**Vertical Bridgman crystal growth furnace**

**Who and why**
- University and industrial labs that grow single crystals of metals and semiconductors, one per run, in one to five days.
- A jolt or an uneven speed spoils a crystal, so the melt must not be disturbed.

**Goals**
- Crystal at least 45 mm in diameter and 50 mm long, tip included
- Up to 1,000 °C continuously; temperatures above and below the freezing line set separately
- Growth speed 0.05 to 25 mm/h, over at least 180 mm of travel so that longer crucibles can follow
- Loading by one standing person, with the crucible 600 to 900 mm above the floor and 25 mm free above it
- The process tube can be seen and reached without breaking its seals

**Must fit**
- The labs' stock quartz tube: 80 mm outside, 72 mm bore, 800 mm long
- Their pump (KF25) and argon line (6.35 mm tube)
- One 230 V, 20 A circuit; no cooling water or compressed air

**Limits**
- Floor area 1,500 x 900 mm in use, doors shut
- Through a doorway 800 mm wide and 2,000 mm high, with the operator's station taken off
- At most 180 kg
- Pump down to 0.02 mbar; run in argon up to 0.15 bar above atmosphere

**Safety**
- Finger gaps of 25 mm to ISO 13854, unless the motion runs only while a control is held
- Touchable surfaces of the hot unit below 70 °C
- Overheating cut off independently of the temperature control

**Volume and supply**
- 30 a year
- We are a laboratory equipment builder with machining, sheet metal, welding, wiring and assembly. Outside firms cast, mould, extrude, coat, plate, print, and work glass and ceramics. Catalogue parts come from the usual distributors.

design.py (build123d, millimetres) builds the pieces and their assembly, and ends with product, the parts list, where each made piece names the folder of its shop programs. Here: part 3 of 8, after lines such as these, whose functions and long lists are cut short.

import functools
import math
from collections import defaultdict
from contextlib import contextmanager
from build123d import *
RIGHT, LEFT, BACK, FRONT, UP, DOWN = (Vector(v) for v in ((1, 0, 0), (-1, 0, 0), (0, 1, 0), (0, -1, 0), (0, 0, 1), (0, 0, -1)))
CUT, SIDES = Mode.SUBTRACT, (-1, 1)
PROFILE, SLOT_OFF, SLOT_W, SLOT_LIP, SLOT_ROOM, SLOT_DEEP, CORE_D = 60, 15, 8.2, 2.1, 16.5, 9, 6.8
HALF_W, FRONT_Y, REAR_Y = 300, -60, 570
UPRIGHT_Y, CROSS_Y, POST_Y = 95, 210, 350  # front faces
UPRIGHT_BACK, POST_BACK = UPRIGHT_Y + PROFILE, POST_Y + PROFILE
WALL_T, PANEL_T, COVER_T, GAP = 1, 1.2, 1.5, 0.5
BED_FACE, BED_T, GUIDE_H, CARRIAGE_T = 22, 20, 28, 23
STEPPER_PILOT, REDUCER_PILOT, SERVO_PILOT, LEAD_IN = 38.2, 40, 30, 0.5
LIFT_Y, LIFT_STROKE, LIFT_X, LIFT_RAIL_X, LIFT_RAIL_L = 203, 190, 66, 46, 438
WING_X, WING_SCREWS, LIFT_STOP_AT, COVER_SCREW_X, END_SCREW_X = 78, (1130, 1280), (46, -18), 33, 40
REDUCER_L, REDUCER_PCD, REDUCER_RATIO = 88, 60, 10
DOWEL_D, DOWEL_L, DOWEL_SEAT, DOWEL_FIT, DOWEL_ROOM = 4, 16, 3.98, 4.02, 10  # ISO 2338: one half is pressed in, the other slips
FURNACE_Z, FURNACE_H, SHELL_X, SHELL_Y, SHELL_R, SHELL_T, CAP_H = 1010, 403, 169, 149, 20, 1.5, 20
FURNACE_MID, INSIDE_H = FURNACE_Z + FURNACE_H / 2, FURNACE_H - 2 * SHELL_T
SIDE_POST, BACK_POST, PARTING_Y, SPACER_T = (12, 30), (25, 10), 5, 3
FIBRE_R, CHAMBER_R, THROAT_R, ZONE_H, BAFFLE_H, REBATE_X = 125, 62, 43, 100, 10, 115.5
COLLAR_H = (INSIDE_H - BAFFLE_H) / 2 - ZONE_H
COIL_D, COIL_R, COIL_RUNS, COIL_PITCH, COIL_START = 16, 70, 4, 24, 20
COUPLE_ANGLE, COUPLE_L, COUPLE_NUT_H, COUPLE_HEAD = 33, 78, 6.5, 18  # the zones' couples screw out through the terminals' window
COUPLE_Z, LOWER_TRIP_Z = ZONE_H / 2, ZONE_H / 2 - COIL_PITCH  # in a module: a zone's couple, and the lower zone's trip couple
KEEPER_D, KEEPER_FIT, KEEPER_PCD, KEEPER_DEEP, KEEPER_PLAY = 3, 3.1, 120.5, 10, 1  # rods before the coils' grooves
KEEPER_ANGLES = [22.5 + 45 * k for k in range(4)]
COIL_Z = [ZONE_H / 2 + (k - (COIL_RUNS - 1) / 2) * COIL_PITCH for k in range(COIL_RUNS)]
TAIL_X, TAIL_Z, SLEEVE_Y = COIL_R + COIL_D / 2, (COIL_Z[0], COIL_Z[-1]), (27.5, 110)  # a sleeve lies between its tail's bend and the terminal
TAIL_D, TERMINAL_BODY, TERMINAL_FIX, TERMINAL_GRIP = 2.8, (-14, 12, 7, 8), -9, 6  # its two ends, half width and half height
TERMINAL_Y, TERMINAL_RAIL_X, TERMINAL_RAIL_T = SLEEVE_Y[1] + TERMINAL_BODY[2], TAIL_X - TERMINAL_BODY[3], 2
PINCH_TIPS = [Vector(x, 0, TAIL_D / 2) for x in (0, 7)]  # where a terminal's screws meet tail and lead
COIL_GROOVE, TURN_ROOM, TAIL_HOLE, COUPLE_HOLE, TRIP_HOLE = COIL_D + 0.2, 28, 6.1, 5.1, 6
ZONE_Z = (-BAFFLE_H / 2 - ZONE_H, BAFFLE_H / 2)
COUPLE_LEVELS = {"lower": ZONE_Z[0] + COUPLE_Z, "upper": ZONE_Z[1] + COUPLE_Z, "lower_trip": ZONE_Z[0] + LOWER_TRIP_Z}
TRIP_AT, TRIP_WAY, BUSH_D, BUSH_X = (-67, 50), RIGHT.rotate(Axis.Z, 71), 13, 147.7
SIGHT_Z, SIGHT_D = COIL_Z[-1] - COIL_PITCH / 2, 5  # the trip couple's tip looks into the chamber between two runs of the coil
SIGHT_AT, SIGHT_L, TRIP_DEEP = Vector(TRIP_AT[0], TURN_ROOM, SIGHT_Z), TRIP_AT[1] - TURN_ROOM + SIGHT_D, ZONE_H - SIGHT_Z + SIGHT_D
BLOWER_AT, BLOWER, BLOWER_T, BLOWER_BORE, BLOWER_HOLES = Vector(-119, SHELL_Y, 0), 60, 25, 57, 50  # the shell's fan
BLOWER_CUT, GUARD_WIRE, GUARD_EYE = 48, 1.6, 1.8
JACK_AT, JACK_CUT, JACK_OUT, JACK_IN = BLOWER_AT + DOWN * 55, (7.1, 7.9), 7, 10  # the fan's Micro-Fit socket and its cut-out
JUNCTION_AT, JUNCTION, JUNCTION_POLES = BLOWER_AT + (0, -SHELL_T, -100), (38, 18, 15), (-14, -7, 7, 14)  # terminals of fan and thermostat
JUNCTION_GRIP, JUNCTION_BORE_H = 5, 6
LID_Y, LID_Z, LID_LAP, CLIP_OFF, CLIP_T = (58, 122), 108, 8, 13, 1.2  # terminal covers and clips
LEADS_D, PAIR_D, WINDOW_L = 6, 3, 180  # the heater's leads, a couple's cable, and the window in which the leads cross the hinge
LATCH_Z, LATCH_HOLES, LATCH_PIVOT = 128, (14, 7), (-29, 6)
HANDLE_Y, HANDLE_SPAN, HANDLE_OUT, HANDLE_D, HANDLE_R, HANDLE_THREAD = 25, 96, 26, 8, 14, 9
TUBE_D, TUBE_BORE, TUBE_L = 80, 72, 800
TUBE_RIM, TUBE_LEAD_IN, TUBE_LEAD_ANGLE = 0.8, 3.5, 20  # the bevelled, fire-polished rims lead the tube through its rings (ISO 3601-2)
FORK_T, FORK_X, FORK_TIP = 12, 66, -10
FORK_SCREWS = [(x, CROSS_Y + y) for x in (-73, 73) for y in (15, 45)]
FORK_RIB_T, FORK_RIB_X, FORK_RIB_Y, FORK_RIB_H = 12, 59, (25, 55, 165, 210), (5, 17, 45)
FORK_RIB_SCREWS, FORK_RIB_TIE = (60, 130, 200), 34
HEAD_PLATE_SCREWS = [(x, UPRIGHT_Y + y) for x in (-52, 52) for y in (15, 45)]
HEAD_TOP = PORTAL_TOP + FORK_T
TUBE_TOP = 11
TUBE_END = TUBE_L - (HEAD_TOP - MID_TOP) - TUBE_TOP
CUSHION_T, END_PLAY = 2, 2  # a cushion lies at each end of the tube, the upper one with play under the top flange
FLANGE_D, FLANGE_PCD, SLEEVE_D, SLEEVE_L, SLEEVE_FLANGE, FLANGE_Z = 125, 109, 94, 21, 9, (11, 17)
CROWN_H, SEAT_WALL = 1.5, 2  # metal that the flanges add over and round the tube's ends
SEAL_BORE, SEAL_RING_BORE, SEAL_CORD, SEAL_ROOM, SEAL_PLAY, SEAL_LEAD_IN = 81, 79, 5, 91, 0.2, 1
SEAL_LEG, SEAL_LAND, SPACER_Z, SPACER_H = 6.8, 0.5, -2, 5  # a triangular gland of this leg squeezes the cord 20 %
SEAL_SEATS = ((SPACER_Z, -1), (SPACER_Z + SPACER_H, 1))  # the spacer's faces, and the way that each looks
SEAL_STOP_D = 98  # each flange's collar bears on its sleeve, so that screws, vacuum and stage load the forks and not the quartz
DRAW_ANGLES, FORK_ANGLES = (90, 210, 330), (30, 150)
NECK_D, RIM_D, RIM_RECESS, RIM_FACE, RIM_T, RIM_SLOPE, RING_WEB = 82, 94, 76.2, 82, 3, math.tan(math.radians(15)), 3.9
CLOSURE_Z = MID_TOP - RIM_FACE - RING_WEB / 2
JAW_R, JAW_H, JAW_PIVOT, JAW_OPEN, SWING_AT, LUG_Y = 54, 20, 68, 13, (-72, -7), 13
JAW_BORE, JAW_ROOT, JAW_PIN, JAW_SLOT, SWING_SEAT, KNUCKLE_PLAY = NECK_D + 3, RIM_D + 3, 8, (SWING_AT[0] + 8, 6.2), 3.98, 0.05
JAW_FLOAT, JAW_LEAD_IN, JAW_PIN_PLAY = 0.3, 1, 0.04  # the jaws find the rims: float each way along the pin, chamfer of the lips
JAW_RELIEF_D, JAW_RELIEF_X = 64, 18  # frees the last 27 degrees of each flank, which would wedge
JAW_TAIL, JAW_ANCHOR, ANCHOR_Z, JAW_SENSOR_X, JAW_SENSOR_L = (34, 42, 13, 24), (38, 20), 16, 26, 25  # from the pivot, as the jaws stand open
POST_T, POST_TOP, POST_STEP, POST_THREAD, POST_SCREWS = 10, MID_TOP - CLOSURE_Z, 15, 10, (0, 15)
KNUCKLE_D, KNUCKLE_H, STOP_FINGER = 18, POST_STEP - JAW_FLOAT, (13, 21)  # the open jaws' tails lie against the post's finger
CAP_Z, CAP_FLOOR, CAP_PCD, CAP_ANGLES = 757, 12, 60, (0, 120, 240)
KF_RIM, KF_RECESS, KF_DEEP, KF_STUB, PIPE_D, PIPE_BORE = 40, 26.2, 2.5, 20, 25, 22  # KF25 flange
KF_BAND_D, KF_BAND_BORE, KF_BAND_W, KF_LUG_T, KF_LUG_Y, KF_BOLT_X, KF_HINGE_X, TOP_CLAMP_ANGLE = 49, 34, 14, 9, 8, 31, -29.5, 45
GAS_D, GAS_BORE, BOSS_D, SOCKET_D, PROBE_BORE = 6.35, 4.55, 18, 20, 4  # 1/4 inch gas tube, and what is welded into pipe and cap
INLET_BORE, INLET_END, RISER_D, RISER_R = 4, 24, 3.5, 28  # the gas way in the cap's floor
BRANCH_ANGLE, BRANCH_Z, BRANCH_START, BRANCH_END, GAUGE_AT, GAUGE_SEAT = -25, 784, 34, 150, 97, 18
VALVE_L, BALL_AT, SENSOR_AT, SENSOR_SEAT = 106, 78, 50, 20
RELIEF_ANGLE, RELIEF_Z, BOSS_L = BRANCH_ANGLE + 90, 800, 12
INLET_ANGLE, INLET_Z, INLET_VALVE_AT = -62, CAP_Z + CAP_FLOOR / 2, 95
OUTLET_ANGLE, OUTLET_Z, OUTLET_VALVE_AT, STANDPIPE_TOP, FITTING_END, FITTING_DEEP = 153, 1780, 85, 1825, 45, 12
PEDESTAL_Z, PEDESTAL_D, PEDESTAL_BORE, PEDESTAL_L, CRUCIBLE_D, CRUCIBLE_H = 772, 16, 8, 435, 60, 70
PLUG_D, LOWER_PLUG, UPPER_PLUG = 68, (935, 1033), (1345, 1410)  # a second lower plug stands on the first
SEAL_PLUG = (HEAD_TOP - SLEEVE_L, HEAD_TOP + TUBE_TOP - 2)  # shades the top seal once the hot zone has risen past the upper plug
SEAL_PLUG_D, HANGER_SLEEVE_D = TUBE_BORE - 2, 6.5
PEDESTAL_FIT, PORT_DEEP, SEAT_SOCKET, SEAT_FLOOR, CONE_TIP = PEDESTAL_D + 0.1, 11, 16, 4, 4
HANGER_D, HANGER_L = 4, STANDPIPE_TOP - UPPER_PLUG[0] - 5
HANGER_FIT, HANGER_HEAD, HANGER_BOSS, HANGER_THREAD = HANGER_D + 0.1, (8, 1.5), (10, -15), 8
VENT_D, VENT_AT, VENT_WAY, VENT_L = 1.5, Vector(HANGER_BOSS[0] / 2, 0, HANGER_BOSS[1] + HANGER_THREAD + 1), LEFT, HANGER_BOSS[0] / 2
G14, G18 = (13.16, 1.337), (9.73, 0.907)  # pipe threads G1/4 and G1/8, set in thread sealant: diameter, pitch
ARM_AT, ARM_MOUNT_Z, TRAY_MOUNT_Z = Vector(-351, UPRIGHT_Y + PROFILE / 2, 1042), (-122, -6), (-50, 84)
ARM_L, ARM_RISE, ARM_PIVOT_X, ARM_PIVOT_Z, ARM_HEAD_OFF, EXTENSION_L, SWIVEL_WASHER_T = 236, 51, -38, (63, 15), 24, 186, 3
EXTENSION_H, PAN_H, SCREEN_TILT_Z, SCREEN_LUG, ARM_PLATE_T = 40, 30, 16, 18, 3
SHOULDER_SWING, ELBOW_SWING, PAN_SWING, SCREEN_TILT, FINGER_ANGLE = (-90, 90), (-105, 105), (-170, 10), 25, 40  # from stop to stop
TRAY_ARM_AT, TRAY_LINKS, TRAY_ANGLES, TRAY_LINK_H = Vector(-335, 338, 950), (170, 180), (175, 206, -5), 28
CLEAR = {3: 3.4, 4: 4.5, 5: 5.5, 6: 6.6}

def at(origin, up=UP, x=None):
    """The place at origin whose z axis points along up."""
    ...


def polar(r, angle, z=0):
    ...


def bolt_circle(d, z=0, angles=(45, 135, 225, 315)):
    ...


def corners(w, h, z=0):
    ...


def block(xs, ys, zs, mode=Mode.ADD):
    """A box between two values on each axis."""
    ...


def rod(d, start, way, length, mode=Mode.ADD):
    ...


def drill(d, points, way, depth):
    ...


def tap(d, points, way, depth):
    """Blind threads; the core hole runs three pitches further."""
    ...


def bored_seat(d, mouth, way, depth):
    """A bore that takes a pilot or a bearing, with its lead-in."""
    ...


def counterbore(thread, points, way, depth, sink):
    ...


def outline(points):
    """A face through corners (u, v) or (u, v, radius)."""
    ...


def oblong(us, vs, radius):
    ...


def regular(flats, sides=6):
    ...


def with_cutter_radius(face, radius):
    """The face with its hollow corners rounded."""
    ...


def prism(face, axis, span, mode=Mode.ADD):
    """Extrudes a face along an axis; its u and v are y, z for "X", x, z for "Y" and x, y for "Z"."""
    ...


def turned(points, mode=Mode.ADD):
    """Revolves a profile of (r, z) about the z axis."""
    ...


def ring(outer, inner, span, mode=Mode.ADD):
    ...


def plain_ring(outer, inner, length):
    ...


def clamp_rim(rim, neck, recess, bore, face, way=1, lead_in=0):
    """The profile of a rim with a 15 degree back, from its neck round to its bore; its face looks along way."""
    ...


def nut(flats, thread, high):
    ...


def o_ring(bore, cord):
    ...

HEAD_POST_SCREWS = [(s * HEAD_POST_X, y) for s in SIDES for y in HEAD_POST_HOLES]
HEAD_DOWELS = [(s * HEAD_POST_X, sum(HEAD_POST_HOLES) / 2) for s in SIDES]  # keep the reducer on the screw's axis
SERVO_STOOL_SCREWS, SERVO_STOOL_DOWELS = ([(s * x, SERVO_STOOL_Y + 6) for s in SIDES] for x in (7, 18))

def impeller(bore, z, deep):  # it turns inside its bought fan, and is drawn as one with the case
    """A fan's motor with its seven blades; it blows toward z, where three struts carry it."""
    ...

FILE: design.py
def make_shell_fan():
    half = BLOWER / 2
    with BuildPart() as fan:
        for z in (0, BLOWER_T - 4):
            prism(oblong((-half, half), (-half, half), 4), "Z", (z, z + 4))
        rod(BLOWER - 0.5, (0, 0, 0), UP, BLOWER_T)
        for p in corners(BLOWER_HOLES, BLOWER_HOLES):
            rod(7, p, UP, BLOWER_T)
        drill(BLOWER_BORE, [(0, 0, 0)], UP, BLOWER_T)
        drill(CLEAR[3], corners(BLOWER_HOLES, BLOWER_HOLES), UP, BLOWER_T)
        impeller(BLOWER_BORE, 0, BLOWER_T)
    return fan.part


def make_fan_guard():  # welded wire
    with BuildPart() as guard:
        for p in corners(BLOWER_HOLES, BLOWER_HOLES):
            rod(7, p, UP, GUARD_EYE)
            rod(GUARD_WIRE, p + UP * GUARD_EYE / 2, -p, p.length - 3)
        with Locations((0, 0, 1.25 * GUARD_WIRE)):
            for r in range(4, 29, 6):
                Torus(r, GUARD_WIRE / 2)
        drill(CLEAR[3], corners(BLOWER_HOLES, BLOWER_HOLES), UP, 2 * GUARD_WIRE)
    return guard.part


def make_fan_socket():
    w, h = (size / 2 - 0.1 for size in JACK_CUT)
    side = [(w, -JACK_IN), (w, -SHELL_T - 4), (w + 0.5, -SHELL_T), (w, -SHELL_T), (w, 0), (w + 2, 0), (w + 2, 1.4), (w, 1.4), (w, JACK_OUT)]
    with BuildPart() as socket:
        prism(outline(side + [(-x, z) for x, z in side[::-1]]), "Y", (-h, h))
    return socket.part


def make_junction_block():  # the wires enter along y
    long, wide, high = JUNCTION
    with BuildPart() as piece:
        prism(oblong((-long / 2, long / 2), (-wide / 2, wide / 2), 2), "Z", (0, high))
        drill(4.5, [(x, s * wide / 4, high) for x in JUNCTION_POLES for s in SIDES], DOWN, 4)
        counterbore(3, [(0, 0, high)], DOWN, high, high - JUNCTION_GRIP)
    return piece.part


def make_coil_terminal():  # the tail enters along y and the lead along x
    back, mouth, half_w, half_h = TERMINAL_BODY
    with BuildPart() as terminal:
        prism(oblong((back, mouth), (-half_w, half_w), 2), "Z", (-half_h, half_h))
        drill(TAIL_D, [(0, -half_w, 0)], BACK, 2 * half_w)
        drill(5, [p + UP * 3.6 for p in PINCH_TIPS], UP, 3)
        for p in PINCH_TIPS:  # the slotted heads of its two screws
            rod(4.6, p + UP * 3.6, UP, 2.4)
            block((p.X - 2.4, p.X + 2.4), (-0.4, 0.4), (p.Z + 5, p.Z + 6), CUT)
        counterbore(3, [(TERMINAL_FIX, 0, half_h)], DOWN, 2 * half_h, 2 * half_h - TERMINAL_GRIP)
    return terminal.part


TERMINALS = [(zone + tail, way) for zone in ZONE_Z for tail, way in zip(TAIL_Z, (UP, DOWN))]  # each tail's height, and the way its lead leaves


def make_terminal_rail():  # stands on the liner, and turns the terminals' screws to the window
    foot = math.sqrt((FIBRE_R + WALL_T) ** 2 - (TERMINAL_RAIL_X - TERMINAL_RAIL_T) ** 2) - TERMINAL_Y
    half = TERMINALS[-1][0] - TERMINAL_BODY[0] + 2
    with BuildPart() as rail:
        prism(oblong((foot, TERMINAL_BODY[2] + 1), (-half, half), 1), "Z", (-TERMINAL_RAIL_T, 0))
        drill(3, [(0, z + way.Z * TERMINAL_FIX) for z, way in TERMINALS], DOWN, TERMINAL_RAIL_T)
    return rail.part


def p_clip(bore):
    centre = (CLIP_OFF, -6, CLIP_T + bore / 2)
    with BuildPart() as clip:
        prism(oblong((-6, CLIP_OFF), (-6, 6), 1), "Z", (0, CLIP_T))
        rod(bore + 2 * CLIP_T, centre, BACK, 12)
        drill(bore, [centre], BACK, 12)
        drill(CLEAR[5], [(0, 0)], UP, CLIP_T)
    return clip.part


def make_lead_clip():
    return p_clip(LEADS_D)


def make_couple_clip():
    return p_clip(PAIR_D)


def liner():
    span = (1 - INSIDE_H / 2, INSIDE_H / 2 - 1)
    rod(2 * (FIBRE_R + WALL_T), (0, 0, span[0]), UP, INSIDE_H - 2)
    block((-140, 140), (PARTING_Y, 140), span, Mode.INTERSECT)
    block((-140, 140), (PARTING_Y, PARTING_Y + WALL_T), span)
    rod(2 * FIBRE_R, (0, 0, span[0]), UP, INSIDE_H - 2, CUT)
    for y, radius in ((PARTING_Y + WALL_T, WALL_T), (PARTING_Y, 2 * WALL_T)):
        fillet([e for e in edges().filter_by(Axis.Z) if abs(e.center().Y - y) < 0.01 and abs(e.center().X) < 130], radius)
    angle = math.degrees(math.acos(TAIL_X / (FIBRE_R + WALL_T / 2)))
    drill(11, [polar(FIBRE_R - 3, angle, zone + z) for zone in ZONE_Z for z in TAIL_Z], polar(1, angle), 6)


def make_door_liner():
    with BuildPart() as piece:
        liner()
    return piece.part


def make_rear_liner():
    with BuildPart() as piece:
        liner()
        drill(8, [polar(FIBRE_R - 3, COUPLE_ANGLE, z) for z in COUPLE_LEVELS.values()], polar(1, COUPLE_ANGLE), 6)
    return piece.part


def fibre_half(bore_r, high):
    """Half a ring of fibre, with rebates for the parting plates."""
    ring(2 * FIBRE_R, 2 * bore_r, (0, high))
    edge = [(REBATE_X, GAP / 2), (REBATE_X, PARTING_Y), (FIBRE_R + 1, PARTING_Y), (FIBRE_R + 1, FIBRE_R + 1)]
    prism(outline(edge + [(-x, y) for x, y in edge[::-1]]), "Z", (0, high), Mode.INTERSECT)


def keeper_holes(z):
    drill(KEEPER_FIT, bolt_circle(KEEPER_PCD, z, KEEPER_ANGLES), DOWN, KEEPER_DEEP)


def make_coil_keeper():
    with BuildPart() as keeper:
        Cylinder(KEEPER_D / 2, BAFFLE_H + 2 * (ZONE_H + KEEPER_DEEP - KEEPER_PLAY))
    return keeper.part


def make_end_collar():
    with BuildPart() as collar:
        fibre_half(THROAT_R, COLLAR_H)
        keeper_holes(COLLAR_H)
    return collar.part


def make_probe_collar():
    with BuildPart() as collar:
        fibre_half(THROAT_R, COLLAR_H)
        keeper_holes(COLLAR_H)
        drill(TRIP_HOLE, [(-TRIP_AT[0], TRIP_AT[1])], UP, COLLAR_H)  # the collar goes in face down
    return collar.part


def make_baffle():
    with BuildPart() as baffle:
        fibre_half(THROAT_R, BAFFLE_H)
        keeper_holes(BAFFLE_H)
    return baffle.part


def heater_module():
    fibre_half(CHAMBER_R, ZONE_H)
    with BuildSketch(Plane.XZ) as grooves:  # open toward the tube
        with Locations(*[(COIL_R - COIL_D / 2, z) for z in COIL_Z]):
            SlotCenterToCenter(COIL_D, COIL_GROOVE)
    revolve(grooves.sketch, Axis.Z, mode=CUT)
    half, over = TAIL_X + 5, COIL_D / 2 + 1  # room for the coil's turns
    prism(oblong((-half, half), (TAIL_Z[0] - over, TAIL_Z[1] + over), 6.5), "Y", (0, TURN_ROOM), CUT)
    drill(TAIL_HOLE, [(TAIL_X, 0, z) for z in TAIL_Z], BACK, FIBRE_R)


def make_door_heater_module():
    with BuildPart() as module:
        heater_module()
    return module.part


def make_rear_heater_module():
    with BuildPart() as module:
        heater_module()
        drill(COUPLE_HOLE, [(0, 0, COUPLE_Z)], polar(1, COUPLE_ANGLE), FIBRE_R + 1)
        drill(TRIP_HOLE, [(*TRIP_AT, ZONE_H)], DOWN, TRIP_DEEP)
        drill(SIGHT_D, [SIGHT_AT], BACK, SIGHT_L)
    return module.part


def make_lower_heater_module():  # of the rear half
    with BuildPart() as module:
        heater_module()
        drill(COUPLE_HOLE, [(0, 0, z) for z in (COUPLE_Z, LOWER_TRIP_Z)], polar(1, COUPLE_ANGLE), FIBRE_R + 1)
    return module.part


def make_heating_coil():  # the room that the helix fills
    ends = (COIL_START, 180 - COIL_START)
    with BuildPart() as coil:
        with BuildLine() as path:
            for k, z in enumerate(COIL_Z):
                ThreePointArc(polar(COIL_R, ends[0], z), polar(COIL_R, 90, z), polar(COIL_R, ends[1], z))
                if k:
                    end, onward = polar(COIL_R, ends[k % 2], z), polar(1, ends[k % 2] + (90 if k % 2 else -90))
                    ThreePointArc(end, end + (onward + DOWN) * COIL_PITCH / 2, end + DOWN * COIL_PITCH)
        with BuildSketch(Plane(polar(COIL_R, COIL_START, COIL_Z[0]), z_dir=polar(1, COIL_START + 90))):
            Circle(COIL_D / 2)
        sweep(path=path.wire())
        for z in TAIL_Z:  # twisted tails
            start = polar(COIL_R, COIL_START, z) + BACK * 2
            rod(2.4, start, RIGHT, TAIL_X - start.X)
            rod(TAIL_D, (TAIL_X, start.Y - 1.5, z), BACK, TERMINAL_Y + 4.5 - start.Y)
    return coil.part


def make_lead_sleeve():
    return plain_ring(6, 3, SLEEVE_Y[1] - SLEEVE_Y[0])


def screw_in_couple():
    head = COUPLE_NUT_H + COUPLE_HEAD
    with BuildPart() as probe:
        turned([(0, -COUPLE_L), (2.5, -COUPLE_L, 1.5), (2.5, 0), (4, 0), (4, COUPLE_NUT_H), (COUPLE_HEAD / 2, COUPLE_NUT_H), (COUPLE_HEAD / 2, head), (0, head)])
    return probe.part


def make_zone_thermocouple():
    return screw_in_couple()


def make_lower_trip_couple():
    return screw_in_couple()


def make_weld_nut():  # DIN 929
    return nut(14, 8, COUPLE_NUT_H)


def make_cap_weld_nut():  # DIN 929
    return nut(14, 8, COUPLE_NUT_H)


def make_trip_thermocouple():  # its head screws into the nut on the cap, and the sheath hangs free in the fibre
    with BuildPart() as head:
        turned([(0, 0), (4, 0), (4, 16), (2.5, 16), (2.5, 23), (0, 23)])
        prism(regular(13), "Z", (COUPLE_NUT_H, 16))
    return head.part


def make_trip_sheath():  # dense alumina, so that no metal comes near the coil
    tip = SIGHT_Z - SIGHT_D / 2 - ZONE_H - COLLAR_H - SHELL_T
    with BuildPart() as sheath:
        turned([(0, tip), (2.5, tip, 1.5), (2.5, 0), (0, 0)])
    return sheath.part


def make_trip_plug():
    with BuildPart() as plug:
        prism(oblong((-4, 4), (-7, 7), 1.5), "Z", (23, 53))
    return plug.part


def make_handle():
    half = HANDLE_SPAN / 2
    with BuildPart() as handle:
        with BuildLine():
            FilletPolyline((-half, 0, 0), (-half, 0, HANDLE_OUT), (half, 0, HANDLE_OUT), (half, 0, 0), radius=HANDLE_R)
        with BuildSketch(Plane((-half, 0, 0))):
            Circle(HANDLE_D / 2)
        sweep()
        tap(4, [(-half, 0), (half, 0)], UP, HANDLE_THREAD)
    return handle.part


def make_latch_base():
    with BuildPart() as base:
        prism(oblong((-34, -3), (-14.4, 14.4), 2), "Z", (0, 1.5))
        block((-20, -8), (-12, 12), (0, 7))
        block((LATCH_PIVOT[0] - 2.5, LATCH_PIVOT[0] + 2.5), (-14.4, 14.4), (1.5, 8.5))
        rod(3, (LATCH_PIVOT[0], -16, LATCH_PIVOT[1]), BACK, 32)
        drill(4, [(-LATCH_HOLES[0], s * LATCH_HOLES[1]) for s in SIDES], UP, 7)
    return base.part


def make_latch_lever():
    with BuildPart() as lever:
        prism(outline([(-32.5, 2.5, 3), (20, 2.5), (20, 9, 3), (0, 14, 30), (-32.5, 12, 3)]), "Y", (-16, 16))
        prism(outline([(-34, 0), (21, 0), (21, 7), (0, 12.2), (-34, 10.5)]), "Y", (-14.5, 14.5), CUT)
        block((7.05, 9.5), (-15, 15), (6, 11))  # the bar that draws on the keeper
        rod(3.06, (LATCH_PIVOT[0], -16, LATCH_PIVOT[1]), BACK, 32, CUT)
    return lever.part


def make_latch_keeper():
    with BuildPart() as keeper:
        prism(outline([(4, 0), (18, 0), (18, 5), (7, 5), (7, 7.5), (4, 7.5)]), "Y", (-12, 12))
        drill(4, [(LATCH_HOLES[0], s * LATCH_HOLES[1]) for s in SIDES], UP, 5)
    return keeper.part


# ---------------------------------------------------------------- Tube, seals and closure


def fork(rear_x, rear_y):
    """A plate whose front holds a seal sleeve."""
    half = [(FORK_X, FORK_TIP, 2), (FORK_X, rear_y[0], 9), (rear_x, rear_y[0], 3), (rear_x, rear_y[1], 3)]
    prism(outline(half + [(-x, *rest) for x, *rest in half[::-1]]), "Z", (0, FORK_T))
    drill(SLEEVE_D + 1, [(0, 0, 0)], UP, FORK_T)
    block((-(SLEEVE_D + 1) / 2, (SLEEVE_D + 1) / 2), (FORK_TIP, 0), (0, FORK_T), CUT)
    drill(CLEAR[6], bolt_circle(FLANGE_PCD, 0, FORK_ANGLES), UP, FORK_T)


def make_tube_fork():
    with BuildPart() as plate:
        fork(80, (CROSS_Y + 2, CROSS_Y + PROFILE))
        ear = JAW_PIVOT + STOP_FINGER[1] + 3  # for the clamp's post
        prism(outline([(FORK_X - 4, FORK_TIP), (ear, FORK_TIP, 3), (ear, 10, 6), (FORK_X, 40, 12), (FORK_X, 52), (FORK_X - 4, 52)]), "Z", (0, FORK_T))
        counterbore(5, [(JAW_PIVOT + u, 0, FORK_T) for u in POST_SCREWS], DOWN, FORK_T, 5)
        counterbore(6, [(s * END_SCREW_X, LIFT_Y + BED_FACE + BED_T / 2, 0) for s in SIDES], UP, FORK_T, 7)
        counterbore(5, [(s * FORK_RIB_X, y, 0) for s in SIDES for y in FORK_RIB_SCREWS], UP, FORK_T, 5)
        drill(CLEAR[6], FORK_SCREWS, UP, FORK_T)
    return plate.part


def make_fork_rib():
    (toe, instep, knee, crest), (low, middle, high), back = FORK_RIB_Y, FORK_RIB_H, LIFT_Y + BED_FACE
    with BuildPart() as rib:
        side = [(toe, 0), (back, 0), (back, high), (crest, high, 5), (knee, middle, 20), (instep, middle, 20), (toe, low, 2)]
        prism(outline(side), "X", (-FORK_RIB_T / 2, FORK_RIB_T / 2))
        tap(5, [(0, y, 0) for y in FORK_RIB_SCREWS], UP, 10.5)
        tap(5, [(0, back, FORK_RIB_TIE)], FRONT, 12)
    return rib.part


def make_head_plate():
    axis = Vector(0, LIFT_Y, FORK_T)
    with BuildPart() as plate:
        fork(110, (UPRIGHT_BACK + 5, 240))
        drill(CLEAR[6], HEAD_PLATE_SCREWS, UP, FORK_T)
        bored_seat(REDUCER_PILOT, (0, LIFT_Y, 0), UP, FORK_T)
        counterbore(5, [axis + p for p in bolt_circle(REDUCER_PCD) + HEAD_POST_SCREWS], DOWN, FORK_T, 6)
        counterbore(6, SERVO_STOOL_SCREWS, UP, FORK_T, 7)
        drill(DOWEL_FIT, SERVO_STOOL_DOWELS + [(x, LIFT_Y + y) for x, y in HEAD_DOWELS], UP, FORK_T)
    return plate.part


def tube_outside():
    r = TUBE_D / 2
    rim = r - TUBE_LEAD_IN * math.tan(math.radians(TUBE_LEAD_ANGLE))
    return [(rim, 0, TUBE_RIM), (r, TUBE_LEAD_IN), (r, TUBE_L - TUBE_LEAD_IN), (rim, TUBE_L, TUBE_RIM)]


def make_quartz_tube():
    with BuildPart() as tube:
        turned([(TUBE_BORE / 2, 0), *tube_outside(), (TUBE_BORE / 2, TUBE_L)])
    return tube.part

def seal_cone(seat, *diameters):
    """Diameters and levels on the cone that faces one side of the spacer."""
    face, way = seat
    return [(d, face + way * (SEAL_LEG - (d - TUBE_D) / 2)) for d in diameters]


def make_seal_sleeve():
    nose = [(SEAL_BORE, SEAL_LEAD_IN - SLEEVE_L), (SEAL_BORE + SEAL_LEAD_IN, -SLEEVE_L), (SLEEVE_D - 2, -SLEEVE_L), (SLEEVE_D, 1 - SLEEVE_L)]
    mouth = [(SEAL_ROOM + SEAL_LEAD_IN, SLEEVE_FLANGE), (SEAL_ROOM, SLEEVE_FLANGE - SEAL_LEAD_IN)]
    with BuildPart() as sleeve:
        steps = [*nose, (SLEEVE_D, 0), (FLANGE_D, 0), (FLANGE_D, SLEEVE_FLANGE), *mouth, *seal_cone(SEAL_SEATS[0], SEAL_ROOM, SEAL_BORE)]
        turned([(d / 2, z) for d, z in steps])
        drill(6, bolt_circle(FLANGE_PCD, 0, DRAW_ANGLES + FORK_ANGLES), UP, SLEEVE_FLANGE)
    return sleeve.part


def make_tube_o_ring():
    return o_ring(SEAL_RING_BORE, SEAL_CORD)


def make_spacer_ring():
    return plain_ring(SEAL_ROOM - SEAL_PLAY, SEAL_BORE, SPACER_H)


def make_tube_cushion():
    return plain_ring(SEAL_BORE - 0.4, TUBE_BORE, CUSHION_T)


def flange_spigot(bore, seat):
    """The profile of a flange from the tube's seat, over the coned spigot that presses the rings, to its outer face."""
    spigot = SEAL_ROOM - SEAL_PLAY
    root, nose = seal_cone(SEAL_SEATS[1], SEAL_BORE, spigot - 2 * SEAL_LAND)
    steps = [(bore, seat), (SEAL_BORE, seat), root, nose, (spigot, nose[1]), (spigot, SLEEVE_FLANGE)]
    steps += [(SEAL_STOP_D, SLEEVE_FLANGE), (SEAL_STOP_D, FLANGE_Z[0]), (FLANGE_D, FLANGE_Z[0]), (FLANGE_D, FLANGE_Z[1])]
    return [(d / 2, z) for d, z in steps]


def make_lower_flange():
    seat, hub = TUBE_END + CUSHION_T, SEAL_BORE / 2 + SEAT_WALL
    with BuildPart() as flange:
        rim = clamp_rim(RIM_D, NECK_D, RIM_RECESS, TUBE_BORE, RIM_FACE, lead_in=1)  # gathers the rising cap's centring ring
        turned([*flange_spigot(TUBE_BORE, seat), (hub, FLANGE_Z[1], 1), (hub, seat + 1), (NECK_D / 2, seat + 3), *rim])
        drill(CLEAR[6], bolt_circle(FLANGE_PCD, 0, DRAW_ANGLES), UP, FLANGE_Z[1])
    return flange.part


STANDPIPE_Z, FLANGE_CROWN = HEAD_TOP + FLANGE_Z[1], FLANGE_Z[1] + CROWN_H  # the top flange is raised over the tube's seat


def make_top_flange():
    crown = [(SLEEVE_D, FLANGE_Z[1]), (SLEEVE_D - 2 * CROWN_H, FLANGE_CROWN), (PIPE_D, FLANGE_CROWN), (PIPE_D, FLANGE_Z[1]), (PIPE_BORE, FLANGE_Z[1])]
    with BuildPart() as flange:
        turned([*flange_spigot(PIPE_BORE, TUBE_TOP + CUSHION_T + END_PLAY), *((d / 2, z) for d, z in crown)])
        drill(CLEAR[6], bolt_circle(FLANGE_PCD, 0, DRAW_ANGLES), UP, FLANGE_Z[1])
    return flange.part


def make_kf_weld_flange():  # KF25 flange with a stub for a butt weld
    with BuildPart() as flange:
        turned([(PIPE_BORE / 2, -KF_STUB), (PIPE_D / 2, -KF_STUB), *clamp_rim(KF_RIM, PIPE_D, KF_RECESS, PIPE_BORE, 0)])
    return flange.part


def tee_pipe(length, d, z):
    with BuildPart() as pipe:
        ring(PIPE_D, PIPE_BORE, (0, length - KF_STUB))
        drill(d, [(0, 0, z)], BACK, PIPE_D)
    return pipe.part


def make_standpipe():
    return tee_pipe(STANDPIPE_TOP - STANDPIPE_Z, GAS_D, OUTLET_Z - STANDPIPE_Z)


def make_branch_pipe():
    return tee_pipe(BRANCH_END - BRANCH_START, BOSS_D, GAUGE_AT - BRANCH_START)


def make_gauge_boss():  # G1/4
    return plain_ring(BOSS_D, G14[0], BOSS_L)


def make_outlet_stub():  # 1/4 inch tube
    return plain_ring(GAS_D, GAS_BORE, OUTLET_VALVE_AT - FITTING_END + FITTING_DEEP - 10)


def make_inlet_stub():  # 1/4 inch tube
    return plain_ring(GAS_D, GAS_BORE, INLET_VALVE_AT - FITTING_END + FITTING_DEEP - TUBE_BORE / 2)


def make_top_blank():  # KF25 flange
    with BuildPart() as blank:
        boss, foot = HANGER_BOSS
        rim = clamp_rim(KF_RIM, PIPE_D, KF_RECESS, boss, 0, -1)
        turned([(0, rim[0][1]), *rim, (boss / 2, foot), (0, foot)])
        tap(HANGER_D, [(0, 0, foot)], UP, HANGER_THREAD)
        drill(VENT_D, [VENT_AT], VENT_WAY, VENT_L)  # lets the pump empty the blind hole
    return blank.part


def make_plug_hanger():
    with BuildPart() as hanger:
        rod(HANGER_D, (0, 0, 0), UP, HANGER_L)
        rod(HANGER_HEAD[0], (0, 0, 0), DOWN, HANGER_HEAD[1])  # carries the plug
    return hanger.part


def make_upper_plug():
    return plain_ring(PLUG_D, HANGER_FIT, UPPER_PLUG[1] - UPPER_PLUG[0])


def make_hanger_sleeve():  # covers the hanger in the hot zone, and carries the seal's plug
    return plain_ring(HANGER_SLEEVE_D, HANGER_FIT, SEAL_PLUG[0] - UPPER_PLUG[1])


def make_seal_plug():
    return plain_ring(SEAL_PLUG_D, HANGER_FIT, SEAL_PLUG[1] - SEAL_PLUG[0])


def make_lower_plug():
    return plain_ring(PLUG_D, PEDESTAL_FIT, LOWER_PLUG[1] - LOWER_PLUG[0])


def centring_ring(lip, bore, web):
    with BuildPart() as piece:
        ring(lip, bore, (-4, 4))
        ring(web, bore, (-RING_WEB / 2, RING_WEB / 2))
    return piece.part


def make_kf_ring():
    return centring_ring(26, 24, 28)


def make_kf_seal():
    return o_ring(28, 5)


def groove_flank(rim, bore, root, lead_in=0):
    """Radius and half width, from mouth to root, of the groove that draws two rims together."""
    flank = [(d / 2, RING_WEB / 2 + RIM_T + 0.02 + (rim - d) / 2 * RIM_SLOPE) for d in (bore + 2 * lead_in, root)]
    return [(bore / 2, flank[0][1] + lead_in), *flank] if lead_in else flank


def clamp_groove(*sizes):
    flank = groove_flank(*sizes)
    turned(flank + [(r, -z) for r, z in flank[::-1]], CUT)


def make_kf_clamp_half():  # the bought clamp opens on a hinge and a wing nut, which have no joints here
    lug, tip = KF_LUG_T / 2, KF_BOLT_X + 5
    side = [(KF_BAND_BORE / 2, KF_BAND_W / 2), (KF_BAND_D / 2, KF_BAND_W / 2 - (KF_BAND_D - KF_BAND_BORE) / 2 * RIM_SLOPE, 2)]
    with BuildPart() as half:
        turned(side + [(r, -z, *radius) for r, z, *radius in side[::-1]])  # the band's sides follow the groove's flanks
        block((KF_RIM / 2, tip), (0, KF_LUG_Y), (-lug, lug))
        block((-KF_BAND_D, tip), (1, KF_BAND_D), (-KF_BAND_W, KF_BAND_W), Mode.INTERSECT)
        rod(KF_LUG_T, (KF_HINGE_X, 0, 0), UP, lug)  # knuckle
        block((KF_HINGE_X, -KF_RIM / 2), (1, lug), (0, lug))
        clamp_groove(KF_RIM, KF_BAND_BORE, KF_RIM + 2)
        block((KF_BOLT_X - 2.6, tip), (0, KF_LUG_Y), (-2.6, 2.6), CUT)
    return half.part


def make_kf_clamp_bolt():
    wing = [(4, -15), (11, -18, 2), (11, -26, 3), (4, -24)]
    with BuildPart() as bolt:
        rod(5, (KF_BOLT_X, KF_LUG_Y, 0), FRONT, 30)
        rod(KF_LUG_T, (KF_BOLT_X, KF_LUG_Y, 0), BACK, 3)
        rod(KF_LUG_T, (KF_BOLT_X, -KF_LUG_Y, 0), FRONT, 11)
        for s in SIDES:
            prism(outline([(KF_BOLT_X + s * x, *rest) for x, *rest in wing]), "Z", (-1.25, 1.25))
    return bolt.part


def make_closure_ring():
    return centring_ring(76, TUBE_BORE, 80)


def make_closure_o_ring():
    return o_ring(80, 5)


def on_tail(side, x, y, z=0):
    """A point of a shut jaw, from its place beside the pivot when the jaw stands open."""
    return Vector(x, side * y, z).rotate(Axis.Z, side * JAW_OPEN) + RIGHT * JAW_PIVOT


JAW_SENSOR_FACE = 0.5 - POST_T / 2  # 0.5 before the open front jaw's tail
JAW_SENSOR_AT, JAW_SENSOR_WAY, JAW_SENSOR_SEAT = on_tail(1, JAW_SENSOR_X, JAW_SENSOR_FACE), BACK.rotate(Axis.Z, JAW_OPEN), JAW_TAIL[2] - JAW_SENSOR_FACE


def jaw(side, grip=None):
    """Half of the closure clamp, on the given side of y = 0. Its tail reaches past the pivot, as a clothes peg's does."""
    span, (heel, tip, back, toe) = (-JAW_H / 2, JAW_H / 2), JAW_TAIL
    tail = [(0, POST_T / 2), (tip, POST_T / 2), (tip, toe, 3), (heel, toe, 3), (heel, back), (0, back)]
    tail = [(*tuple(on_tail(side, x, y))[:2], *radius) for x, y, *radius in tail]
    with BuildSketch() as body:
        Circle(JAW_R)
        split(bisect_by=Plane((0, side, 0), z_dir=BACK * side))
        add(outline([(SWING_AT[0] - 10, side), (-45, side), (-45, side * 26), (JAW_SLOT[0] + 1, side * LUG_Y), (SWING_AT[0] - 10, side * LUG_Y)][::side]))
        add(outline([(50, side), (JAW_PIVOT, side), *tail, (48, side * 20)][::side]))
        with Locations((JAW_PIVOT, 0)):
            Circle(KNUCKLE_D / 2)
        if grip:
            add(grip)
    prism(with_cutter_radius(body.face(), 3.5), "Z", span)
    drill(KNUCKLE_D + 2, [(JAW_PIVOT, 0, side * KNUCKLE_PLAY)], DOWN * side, JAW_H)  # room for the other jaw's knuckle
    rod(KNUCKLE_D - 2, (JAW_PIVOT, 0, side * JAW_H / 2), UP * side, KNUCKLE_H - JAW_H / 2)
    drill(JAW_BORE, [(0, 0, span[0])], UP, JAW_H)
    clamp_groove(RIM_D, JAW_BORE, JAW_ROOT, JAW_LEAD_IN)
    drill(JAW_RELIEF_D, [(s * JAW_RELIEF_X, 0, span[0]) for s in SIDES], UP, JAW_H)
    drill(JAW_PIN, [(JAW_PIVOT, 0, -KNUCKLE_H)], UP, 2 * KNUCKLE_H)
    drill(SWING_SEAT, [on_tail(side, *JAW_ANCHOR, span[0])], UP, JAW_H)
    block((SWING_AT[0] - 10, JAW_SLOT[0]), (0, side * LUG_Y), (-JAW_SLOT[1] / 2, JAW_SLOT[1] / 2), CUT)


def make_front_jaw():
    grip = outline([(46, -27), (58, -27, 2), (63, 0), (58, 27, 2), (46, 27), (51, 10, 20), (51, -10, 20)]).rotate(Axis.Z, -117)
    with BuildPart() as piece:
        jaw(-1, grip)
        for s in SIDES:
            prism(grip, "Z", sorted((s * JAW_H / 2, s * KNUCKLE_H)))
        drill(SWING_SEAT, [(*SWING_AT, -JAW_H / 2)], UP, JAW_H)
    return piece.part


def make_rear_jaw():
    with BuildPart() as piece:
        jaw(1)
        drill(5, [JAW_SENSOR_AT], JAW_SENSOR_WAY, JAW_SENSOR_L)
    return piece.part


def make_clamp_post():
    (near, far), side, foot = STOP_FINGER, -POST_T / 2, POST_TOP - 14
    finger = [(near, POST_STEP, 3.5), (near, -JAW_H / 2), (far, -JAW_H / 2), (far, POST_STEP + 12, 3)]
    with BuildPart() as post:
        prism(outline([(side, POST_STEP), *finger, (7, POST_STEP + 12, 5.5), (7, foot, 5.5), (far, foot, 1), (far, POST_TOP), (side, POST_TOP)]), "Y", (side, -side))
        tap(5, [(x, 0, POST_TOP) for x in POST_SCREWS], DOWN, POST_THREAD)
        tap(6, [(0, 0, POST_STEP)], UP, POST_THREAD + 4)  # three pitches past the jaw pin
    return post.part


def make_jaw_pin():  # shoulder screw ISO 7379
    r = (JAW_PIN - JAW_PIN_PLAY) / 2
    with BuildPart() as pin:
        turned([(0, -POST_STEP - 5.5), (6.5, -POST_STEP - 5.5, 0.5), (6.5, -POST_STEP), (r, -POST_STEP), (r, POST_STEP), (3, POST_STEP), (3, POST_STEP + 11), (0, POST_STEP + 11)])
        prism(regular(4), "Z", (-POST_STEP - 5.5, -POST_STEP - 2.2), CUT)
    return pin.part


ANCHOR_NECK, SPRING_WIRE, SPRING_R = 2.8, 1, 4


def make_spring_anchor():  # DIN 1469 C
    with BuildPart() as pin:
        turned([(0, -14), (1.6, -14), (2, -13.6), (2, 2, 0.5), (0, 2)])
        ring(4, ANCHOR_NECK, (-0.6, 0.6), CUT)
    return pin.part


def make_jaw_spring():  # as the shut jaws stretch it: 29 N, and 14 N when they stand open
    eye = on_tail(1, *JAW_ANCHOR).Y + (ANCHOR_NECK + SPRING_WIRE) / 2 - SPRING_R
    half = eye - SPRING_R
    with BuildPart() as spring:
        ring(2 * SPRING_R + SPRING_WIRE, 2 * SPRING_R - SPRING_WIRE, (-half, half))  # the room that its 18 turns fill
        for s in SIDES:
            rod(1.1 * SPRING_WIRE, (-SPRING_WIRE, 0, s * half), RIGHT, SPRING_R + 1.7 * SPRING_WIRE)
            with Locations(at((0, 0, s * eye), RIGHT)):
                Torus(SPRING_R, SPRING_WIRE / 2)
    return spring.part


def make_jaw_sensor():  # in the rear jaw's tail; it sees the front jaw's only when both stand open
    with BuildPart() as sensor:
        rod(5, (0, 0, 0), UP, JAW_SENSOR_L)
        prism(regular(7), "Z", (JAW_SENSOR_SEAT, JAW_SENSOR_SEAT + 2.5))  # its lock nut
    return sensor.part


def make_swing_bolt():
    with BuildPart() as bolt:
        rod(6, (0, 4, 0), BACK, 41)
        Cylinder(5.5, 6.1)
        Hole(2.03)
    return bolt.part


def make_swing_pin():
    with BuildPart() as pin:
        rod(4, (0, 0, 0), UP, JAW_H)
    return pin.part


def make_clamp_knob():
    with BuildPart() as knob:
        turned([(3, 0), (8, 0), (8, 12), (18, 12, 2), (18, 26, 4), (3, 26)])
        drill(11, bolt_circle(41, 12, range(0, 360, 60)), UP, 14)
    return knob.part


# ---------------------------------------------------------------- Bottom cap, crucible and gas parts


def make_bottom_cap():
    inlet, way = Vector(0, 0, INLET_Z - CAP_Z), polar(1, INLET_ANGLE)
    with BuildPart() as cap:
        rim = clamp_rim(RIM_D, NECK_D, RIM_RECESS, TUBE_BORE, CLOSURE_Z - RING_WEB / 2 - CAP_Z)
        turned([(SOCKET_D / 2, 0), (NECK_D / 2, 0), *rim, (TUBE_BORE / 2, CAP_FLOOR), (SOCKET_D / 2, CAP_FLOOR)])
        drill(PIPE_D, [(0, 0, BRANCH_Z - CAP_Z)], polar(1, BRANCH_ANGLE), RIM_D / 2)
        drill(BOSS_D, [(0, 0, RELIEF_Z - CAP_Z)], polar(1, RELIEF_ANGLE), RIM_D / 2)
        drill(GAS_D, [inlet + way * TUBE_BORE / 2], way, 10)
        with Locations(at(inlet + way * TUBE_BORE / 2, -way)):  # the drill's point
            Cone(GAS_D / 2, 0, 0.3 * GAS_D, align=(Align.CENTER, Align.CENTER, Align.MIN), mode=CUT)
        drill(INLET_BORE, [inlet + way * INLET_END], way, 15)
        drill(RISER_D, [inlet + way * RISER_R], UP, CAP_FLOOR)
        tap(5, bolt_circle(CAP_PCD, 0, CAP_ANGLES), UP, 7.5)
    return cap.part


SOCKET_Z = CAP_Z - 7


def make_pedestal_socket():  # G1/8 below
    floor, seat = CAP_Z + CAP_FLOOR - SOCKET_Z, PEDESTAL_Z - SOCKET_Z
    with BuildPart() as socket:
        ring(SOCKET_D, PROBE_BORE, (0, floor))
        ring(SOCKET_D + 6, PROBE_BORE, (floor, seat + 45))
        drill(PEDESTAL_FIT, [(0, 0, seat)], UP, 45)
        drill(G18[0], [(0, 0, 0)], UP, PORT_DEEP)
        drill(round(G18[0] - G18[1], 1), [(0, 0, 0)], UP, PORT_DEEP + 3)
    return socket.part


def make_pedestal():
    return plain_ring(PEDESTAL_D, PEDESTAL_BORE, PEDESTAL_L)


def make_crucible_seat():
    with BuildPart() as seat:
        turned([(0, -SEAT_SOCKET), (14, -SEAT_SOCKET), (25, -2), (25, 9), (20.2, 9), (20.2, SEAT_FLOOR), (0, SEAT_FLOOR)])
        drill(PEDESTAL_FIT, [(0, 0, 0)], DOWN, SEAT_SOCKET)
    return seat.part


def make_crucible():  # the cone selects one grain
    with BuildPart() as crucible:
        turned([(0, 0), (20, 0), (20, 6), (CRUCIBLE_D / 2, 16), (CRUCIBLE_D / 2, CRUCIBLE_H), (25, CRUCIBLE_H), (25, CONE_TIP + 25), (0, CONE_TIP)])
    return crucible.part


def make_probe_gland():
    with BuildPart() as gland:
        rod(G18[0], (0, 0, 0), UP, 8)
        prism(regular(14), "Z", (-8, 0))
        rod(10, (0, 0, -8), DOWN, 20)
        prism(regular(12), "Z", (-42, -28))
        Hole(1.5)
    return gland.part


PROBE_BEND, PROBE_WAY = Vector(0, 0, 672 - SOCKET_Z), Vector(9, 3, -7).normalized()
PROBE_END = PROBE_BEND + PROBE_WAY * 60


def make_crucible_thermocouple():
    tip = PEDESTAL_Z + PEDESTAL_L - 3 - SOCKET_Z  # the hot sheath outgrows the pedestal by 2
    with BuildPart() as probe:
        with BuildLine():
            FilletPolyline((0, 0, tip), PROBE_BEND, PROBE_END, radius=50)
        with BuildSketch(Plane.XY.offset(tip)):
            Circle(1.5)
        sweep()
    return probe.part


def make_crucible_plug():
    with BuildPart() as plug:
        prism(oblong((-9, 9), (-6, 6), 3), "Z", (0, 66))
        block((-1.5, 1.5), (-6, 6), (54, 66), CUT)
    return plug.part


def make_gauge_stem():
    with BuildPart() as stem:
        rod(G14[0], (0, 0, 0), DOWN, 11)
        block((-7, 7), (-7, 7), (0, 9.5))
        drill(3, [(0, 0, -11)], UP, 18)
    return stem.part


def make_gauge_case():
    """The case of a 63 mm gauge; the dial looks along z."""
    with BuildPart() as case:
        turned([(0, -9.5), (31, -9.5, 2), (31, 18, 1), (28.5, 18), (28.5, 12), (1, 12), (1, 15), (0, 15)])
    return case.part


def make_gauge_dial():
    with BuildPart() as dial:
        ring(57, 4, (12, 12.8))
        with Locations((0, 0, 12.8)):
            with PolarLocations(24.5, 26, -45, 270, endpoint=True):
                Box(3, 0.5, 0.6, mode=CUT)
            with PolarLocations(23, 6, -45, 270, endpoint=True):
                Box(6, 1, 0.6, mode=CUT)
    return dial.part


def make_gauge_pointer():
    with BuildPart() as pointer:
        prism(outline([(-9, -2), (23, -0.4), (23, 0.4), (-9, 2)]).rotate(Axis.Z, 117), "Z", (14, 14.6))  # at zero of -1 to 1.5 bar
        rod(7, (0, 0, 13), UP, 2)
        Hole(1)
    return pointer.part


def make_gauge_window():
    with BuildPart() as window:
        rod(57, (0, 0, 16), UP, 1.5)
    return window.part


def make_pump_valve_body():
    """KF25 flanges at both ends of the z axis; the sensor's port looks along y."""
    with BuildPart() as body:
        barrel = [(PIPE_D / 2, 10), (18, 10, 1), (18, VALVE_L - 10, 1), (PIPE_D / 2, VALVE_L - 10)]
        turned([*clamp_rim(KF_RIM, PIPE_D, KF_RECESS, 19, 0, -1)[::-1], *barrel, *clamp_rim(KF_RIM, PIPE_D, KF_RECESS, 19, VALVE_L)])
        rod(16, (0, 14, SENSOR_AT), BACK, SENSOR_SEAT - 14)
        rod(16, (0, -14, BALL_AT), FRONT, 12)
        with Locations((0, 0, BALL_AT)):
            Sphere(15.05, mode=CUT)
        drill(G18[0], [(0, 0, SENSOR_AT)], BACK, SENSOR_SEAT)
        drill(8.06, [(0, 0, BALL_AT)], FRONT, 26)
    return body.part


def make_pump_valve_ball():
    with BuildPart() as ball:
        Sphere(15)
        rod(8, (0, -12, 0), FRONT, 18)
        block((-2.5, 2.5), (-37, -30), (-2.5, 2.5))  # the lever's square
        Hole(9.5)
    return ball.part


def make_pump_valve_lever():
    with BuildPart() as lever:
        prism(outline([(-30, 28, 3), (-40, 28, 3), (-58, -30, 3), (-40, -30, 3), (-30, -6)]), "X", (-5, 5))
        block((-2.48, 2.48), (-37, -30), (-2.48, 2.48), CUT)
    return lever.part


def make_pressure_sensor():
    with BuildPart() as sensor:
        rod(G18[0], (0, 0, 0), DOWN, 8)
        rod(14, (0, 0, 0), UP, 22)
        prism(oblong((-12, 40), (2, 16), 4), "Y", (-11, 11))
    return sensor.part


def make_relief_valve():  # saves the quartz if the gas heats up while both solenoid valves are shut
    with BuildPart() as valve:
        turned([(0, -10), (G14[0] / 2, -10), (G14[0] / 2, 0), (8.5, 0), (8.5, 24), (7, 24), (7, 30, 1), (0, 30)])
        prism(regular(19), "Z", (0, 8))
        drill(6, [(0, 0, -10)], UP, 18)  # up to the seat
        drill(4, [(-10, 0, 14)], RIGHT, 20)  # vents
    return valve.part


def make_gas_valve_body():
    """Ferrule fittings for 1/4 inch tube lie along x; the core stands along z."""
    with BuildPart() as body:
        block((-22, 22), (-11, 11), (-11, 11))
        rod(11, (-FITTING_END, 0, 0), RIGHT, 2 * FITTING_END)
        for s in SIDES:
            prism(regular(18), "X", sorted((s * 22, s * 31)))
            prism(regular(14), "X", sorted((s * 34, s * FITTING_END)))
            drill(GAS_D, [(s * FITTING_END, 0, 0)], LEFT * s, FITTING_DEEP)
        drill(3, [(-FITTING_END, 0, 0)], RIGHT, 2 * FITTING_END)
    return body.part


def make_gas_valve_core():  # a spring shuts the valve when its coil is off; the core stands lifted and has no joint
    with BuildPart() as core:
        rod(12, (0, 0, 11), UP, 39)
        prism(regular(15), "Z", (50, 55))
    return core.part


def make_gas_valve_coil():
    with BuildPart() as coil:
        prism(oblong((-22, 22), (-24, 24), 8), "Z", (11, 50))
        prism(oblong((-17, 17), (16, 46), 5), "X", (22, 46))  # the plug
        rod(6, (46, 0, 31), RIGHT, 1.5)  # its screw
        block((46.7, 48), (-3, 3), (30.6, 31.4), CUT)
        Hole(6)
    return coil.part


# ---------------------------------------------------------------- Console

ARM_REACH = -HALF_W - ARM_AT.X
ARM_MOUNT_SCREWS = [(s * SLOT_OFF, z) for s in SIDES for z in (-18, -106)]
TRAY_REACH, TRAY_SLOT_Y, TRAY_MOUNT_SCREWS = -HALF_W - TRAY_ARM_AT.X, POST_Y + SLOT_OFF - TRAY_ARM_AT.Y, (-38, 72)


def stop_sector(r, foot, high, swing=(0, 0), mode=Mode.ADD):
    """What a pivot's stop finger sweeps over its swing."""
    with Locations(Location(foot, (0, 0, swing[0] - FINGER_ANGLE / 2))):
        Cylinder(r, high, swing[1] - swing[0] + FINGER_ANGLE, align=None, mode=mode)


def pivot_pin(d, x, top, length, finger=False):
    """An upright pin that hangs from top, with its retaining head."""
    rod(d, (x, 0, top), DOWN, length)
    rod(d + 4, (x, 0, top - length), DOWN, 3)
    if finger:  # ends the swing before the cable is wound up
        stop_sector(0.8 * d, (x, 0, top - length / 2), length / 2)


def pivot_eye(d, x, top, length, swing=None):
    drill(d + 0.06, [(x, 0, top)], DOWN, length)
    drill(d + 5, [(x, 0, top - length + 0.05)], DOWN, 60)
    if swing:
        stop_sector(0.8 * d + GAP, (x, 0, top - length / 2 - GAP), length / 2 + GAP, swing, CUT)


def tilt_nose(room, half, tilt):
    """How far a square nose reaches from its pivot, so that its corners meet a face at the distance room at full tilt."""
    return (room - half * math.sin(math.radians(tilt))) / math.cos(math.radians(tilt))


def pivot_screw(x, z, half):
    """A level pin with a key's socket in each end."""
    rod(8, (x, -half, z), BACK, 2 * half)
    for s in SIDES:
        prism(regular(4).moved(Pos(x, z)), "Y", sorted((s * half, s * (half - 3))), CUT)


def pivot_cap(d, top):
    turned([(0, top), (d / 2, top), (d / 2, top + 2.5, 1.5), (0, top + 2.5)])


def make_arm_mount():
    with BuildPart() as mount:
        prism(oblong((-27, 27), ARM_MOUNT_Z, 12), "X", (ARM_REACH - 6, ARM_REACH))
        rod(50, (0, 0, -69), UP, 67)
        prism(outline([(15, -10), (ARM_REACH - 6, -10), (ARM_REACH - 6, -116), (28, -100), (24, -69), (15, -69)]), "Y", (-7, 7))
        pivot_eye(20, 0, -2, 50, SHOULDER_SWING)
        drill(CLEAR[6], [(ARM_REACH, y, z) for y, z in ARM_MOUNT_SCREWS], LEFT, 6)
    return mount.part


def make_arm_washer():
    return plain_ring(50, 20.06, 4)


def make_arm_shoulder():
    with BuildPart() as shoulder:
        rod(50, (0, 0, 2), UP, 65)
        prism(oblong((ARM_PIVOT_X - 9, -15), (4, 71), 6), "Y", (-10, 10))
        rod(20, (0, 0, 2), DOWN, 4)
        pivot_pin(20, 0, -2, 50, finger=True)
        for z, half in zip(ARM_PIVOT_Z, (21, 16)):
            pivot_screw(ARM_PIVOT_X, z, half)
    return shoulder.part


def make_arm_beam():
    """The upper side of the parallelogram, along x from its pivot; it hides the gas spring."""
    with BuildPart() as beam:
        prism(outline([(-9, -22, 6), (ARM_L + 6, -22, 4), (ARM_L + 9, 0, 4), (ARM_L + 5, 14, 2), (4, 14, 2), (-9, 6, 4)]), "Y", (-20, 20))
        block((-20, ARM_L + 20), (-16.5, 16.5), (-22, 11.5), CUT)
        block((-20, 4), (-16.5, 16.5), (0, 14), CUT)
        for x in (0, ARM_L):
            for s in SIDES:
                rod(14, (x, s * 10.05, 0), BACK * s, 7)
        drill(8.06, [(0, -20, 0), (ARM_L, -20, 0)], BACK, 40)
    return beam.part


def make_arm_link():
    with BuildPart() as link:
        prism(oblong((-10, ARM_L + 10), (-11, 11), 9), "Y", (-15, 15))
        block((-10, ARM_L + 10), (-10.05, 10.05), (-8, 11), CUT)
        for x in (0, ARM_L):
            block((x - 30, x + 30), (-10.05, 10.05), (-11, 11), CUT)
        drill(8.06, [(0, -15, 0), (ARM_L, -15, 0)], BACK, 30)
    return link.part


def make_arm_head():
    """Its origin is the beam's outer pivot."""
    drop = ARM_PIVOT_Z[0] - ARM_PIVOT_Z[1]
    with BuildPart() as head:
        rod(30, (-ARM_HEAD_OFF, 0, -33), UP, 64 - SWIVEL_WASHER_T)
        prism(outline([(-ARM_HEAD_OFF, 8), (8, 8, 6), (8, -drop - 8, 6), (-8, -drop - 8, 6), (-ARM_HEAD_OFF, -30)]), "Y", (-10, 10))
        pivot_screw(0, 0, 21)
        pivot_screw(0, -drop, 16)
        pivot_eye(12, -ARM_HEAD_OFF, 31 - SWIVEL_WASHER_T, 32, ELBOW_SWING)
    return head.part


def make_swivel_washer():
    return plain_ring(30, 12.06, SWIVEL_WASHER_T)


def make_arm_extension():
    with BuildPart() as extension:
        for x in (0, -EXTENSION_L):
            rod(26, (x, 0, 0), UP, EXTENSION_H)
        block((-EXTENSION_L, 0), (-9, 9), (3, EXTENSION_H - 3))
        rod(12, (0, 0, 0), DOWN, SWIVEL_WASHER_T)
        pivot_pin(12, 0, -SWIVEL_WASHER_T, 32, finger=True)
        pivot_eye(12, -EXTENSION_L, EXTENSION_H, 32, PAN_SWING)
    return extension.part
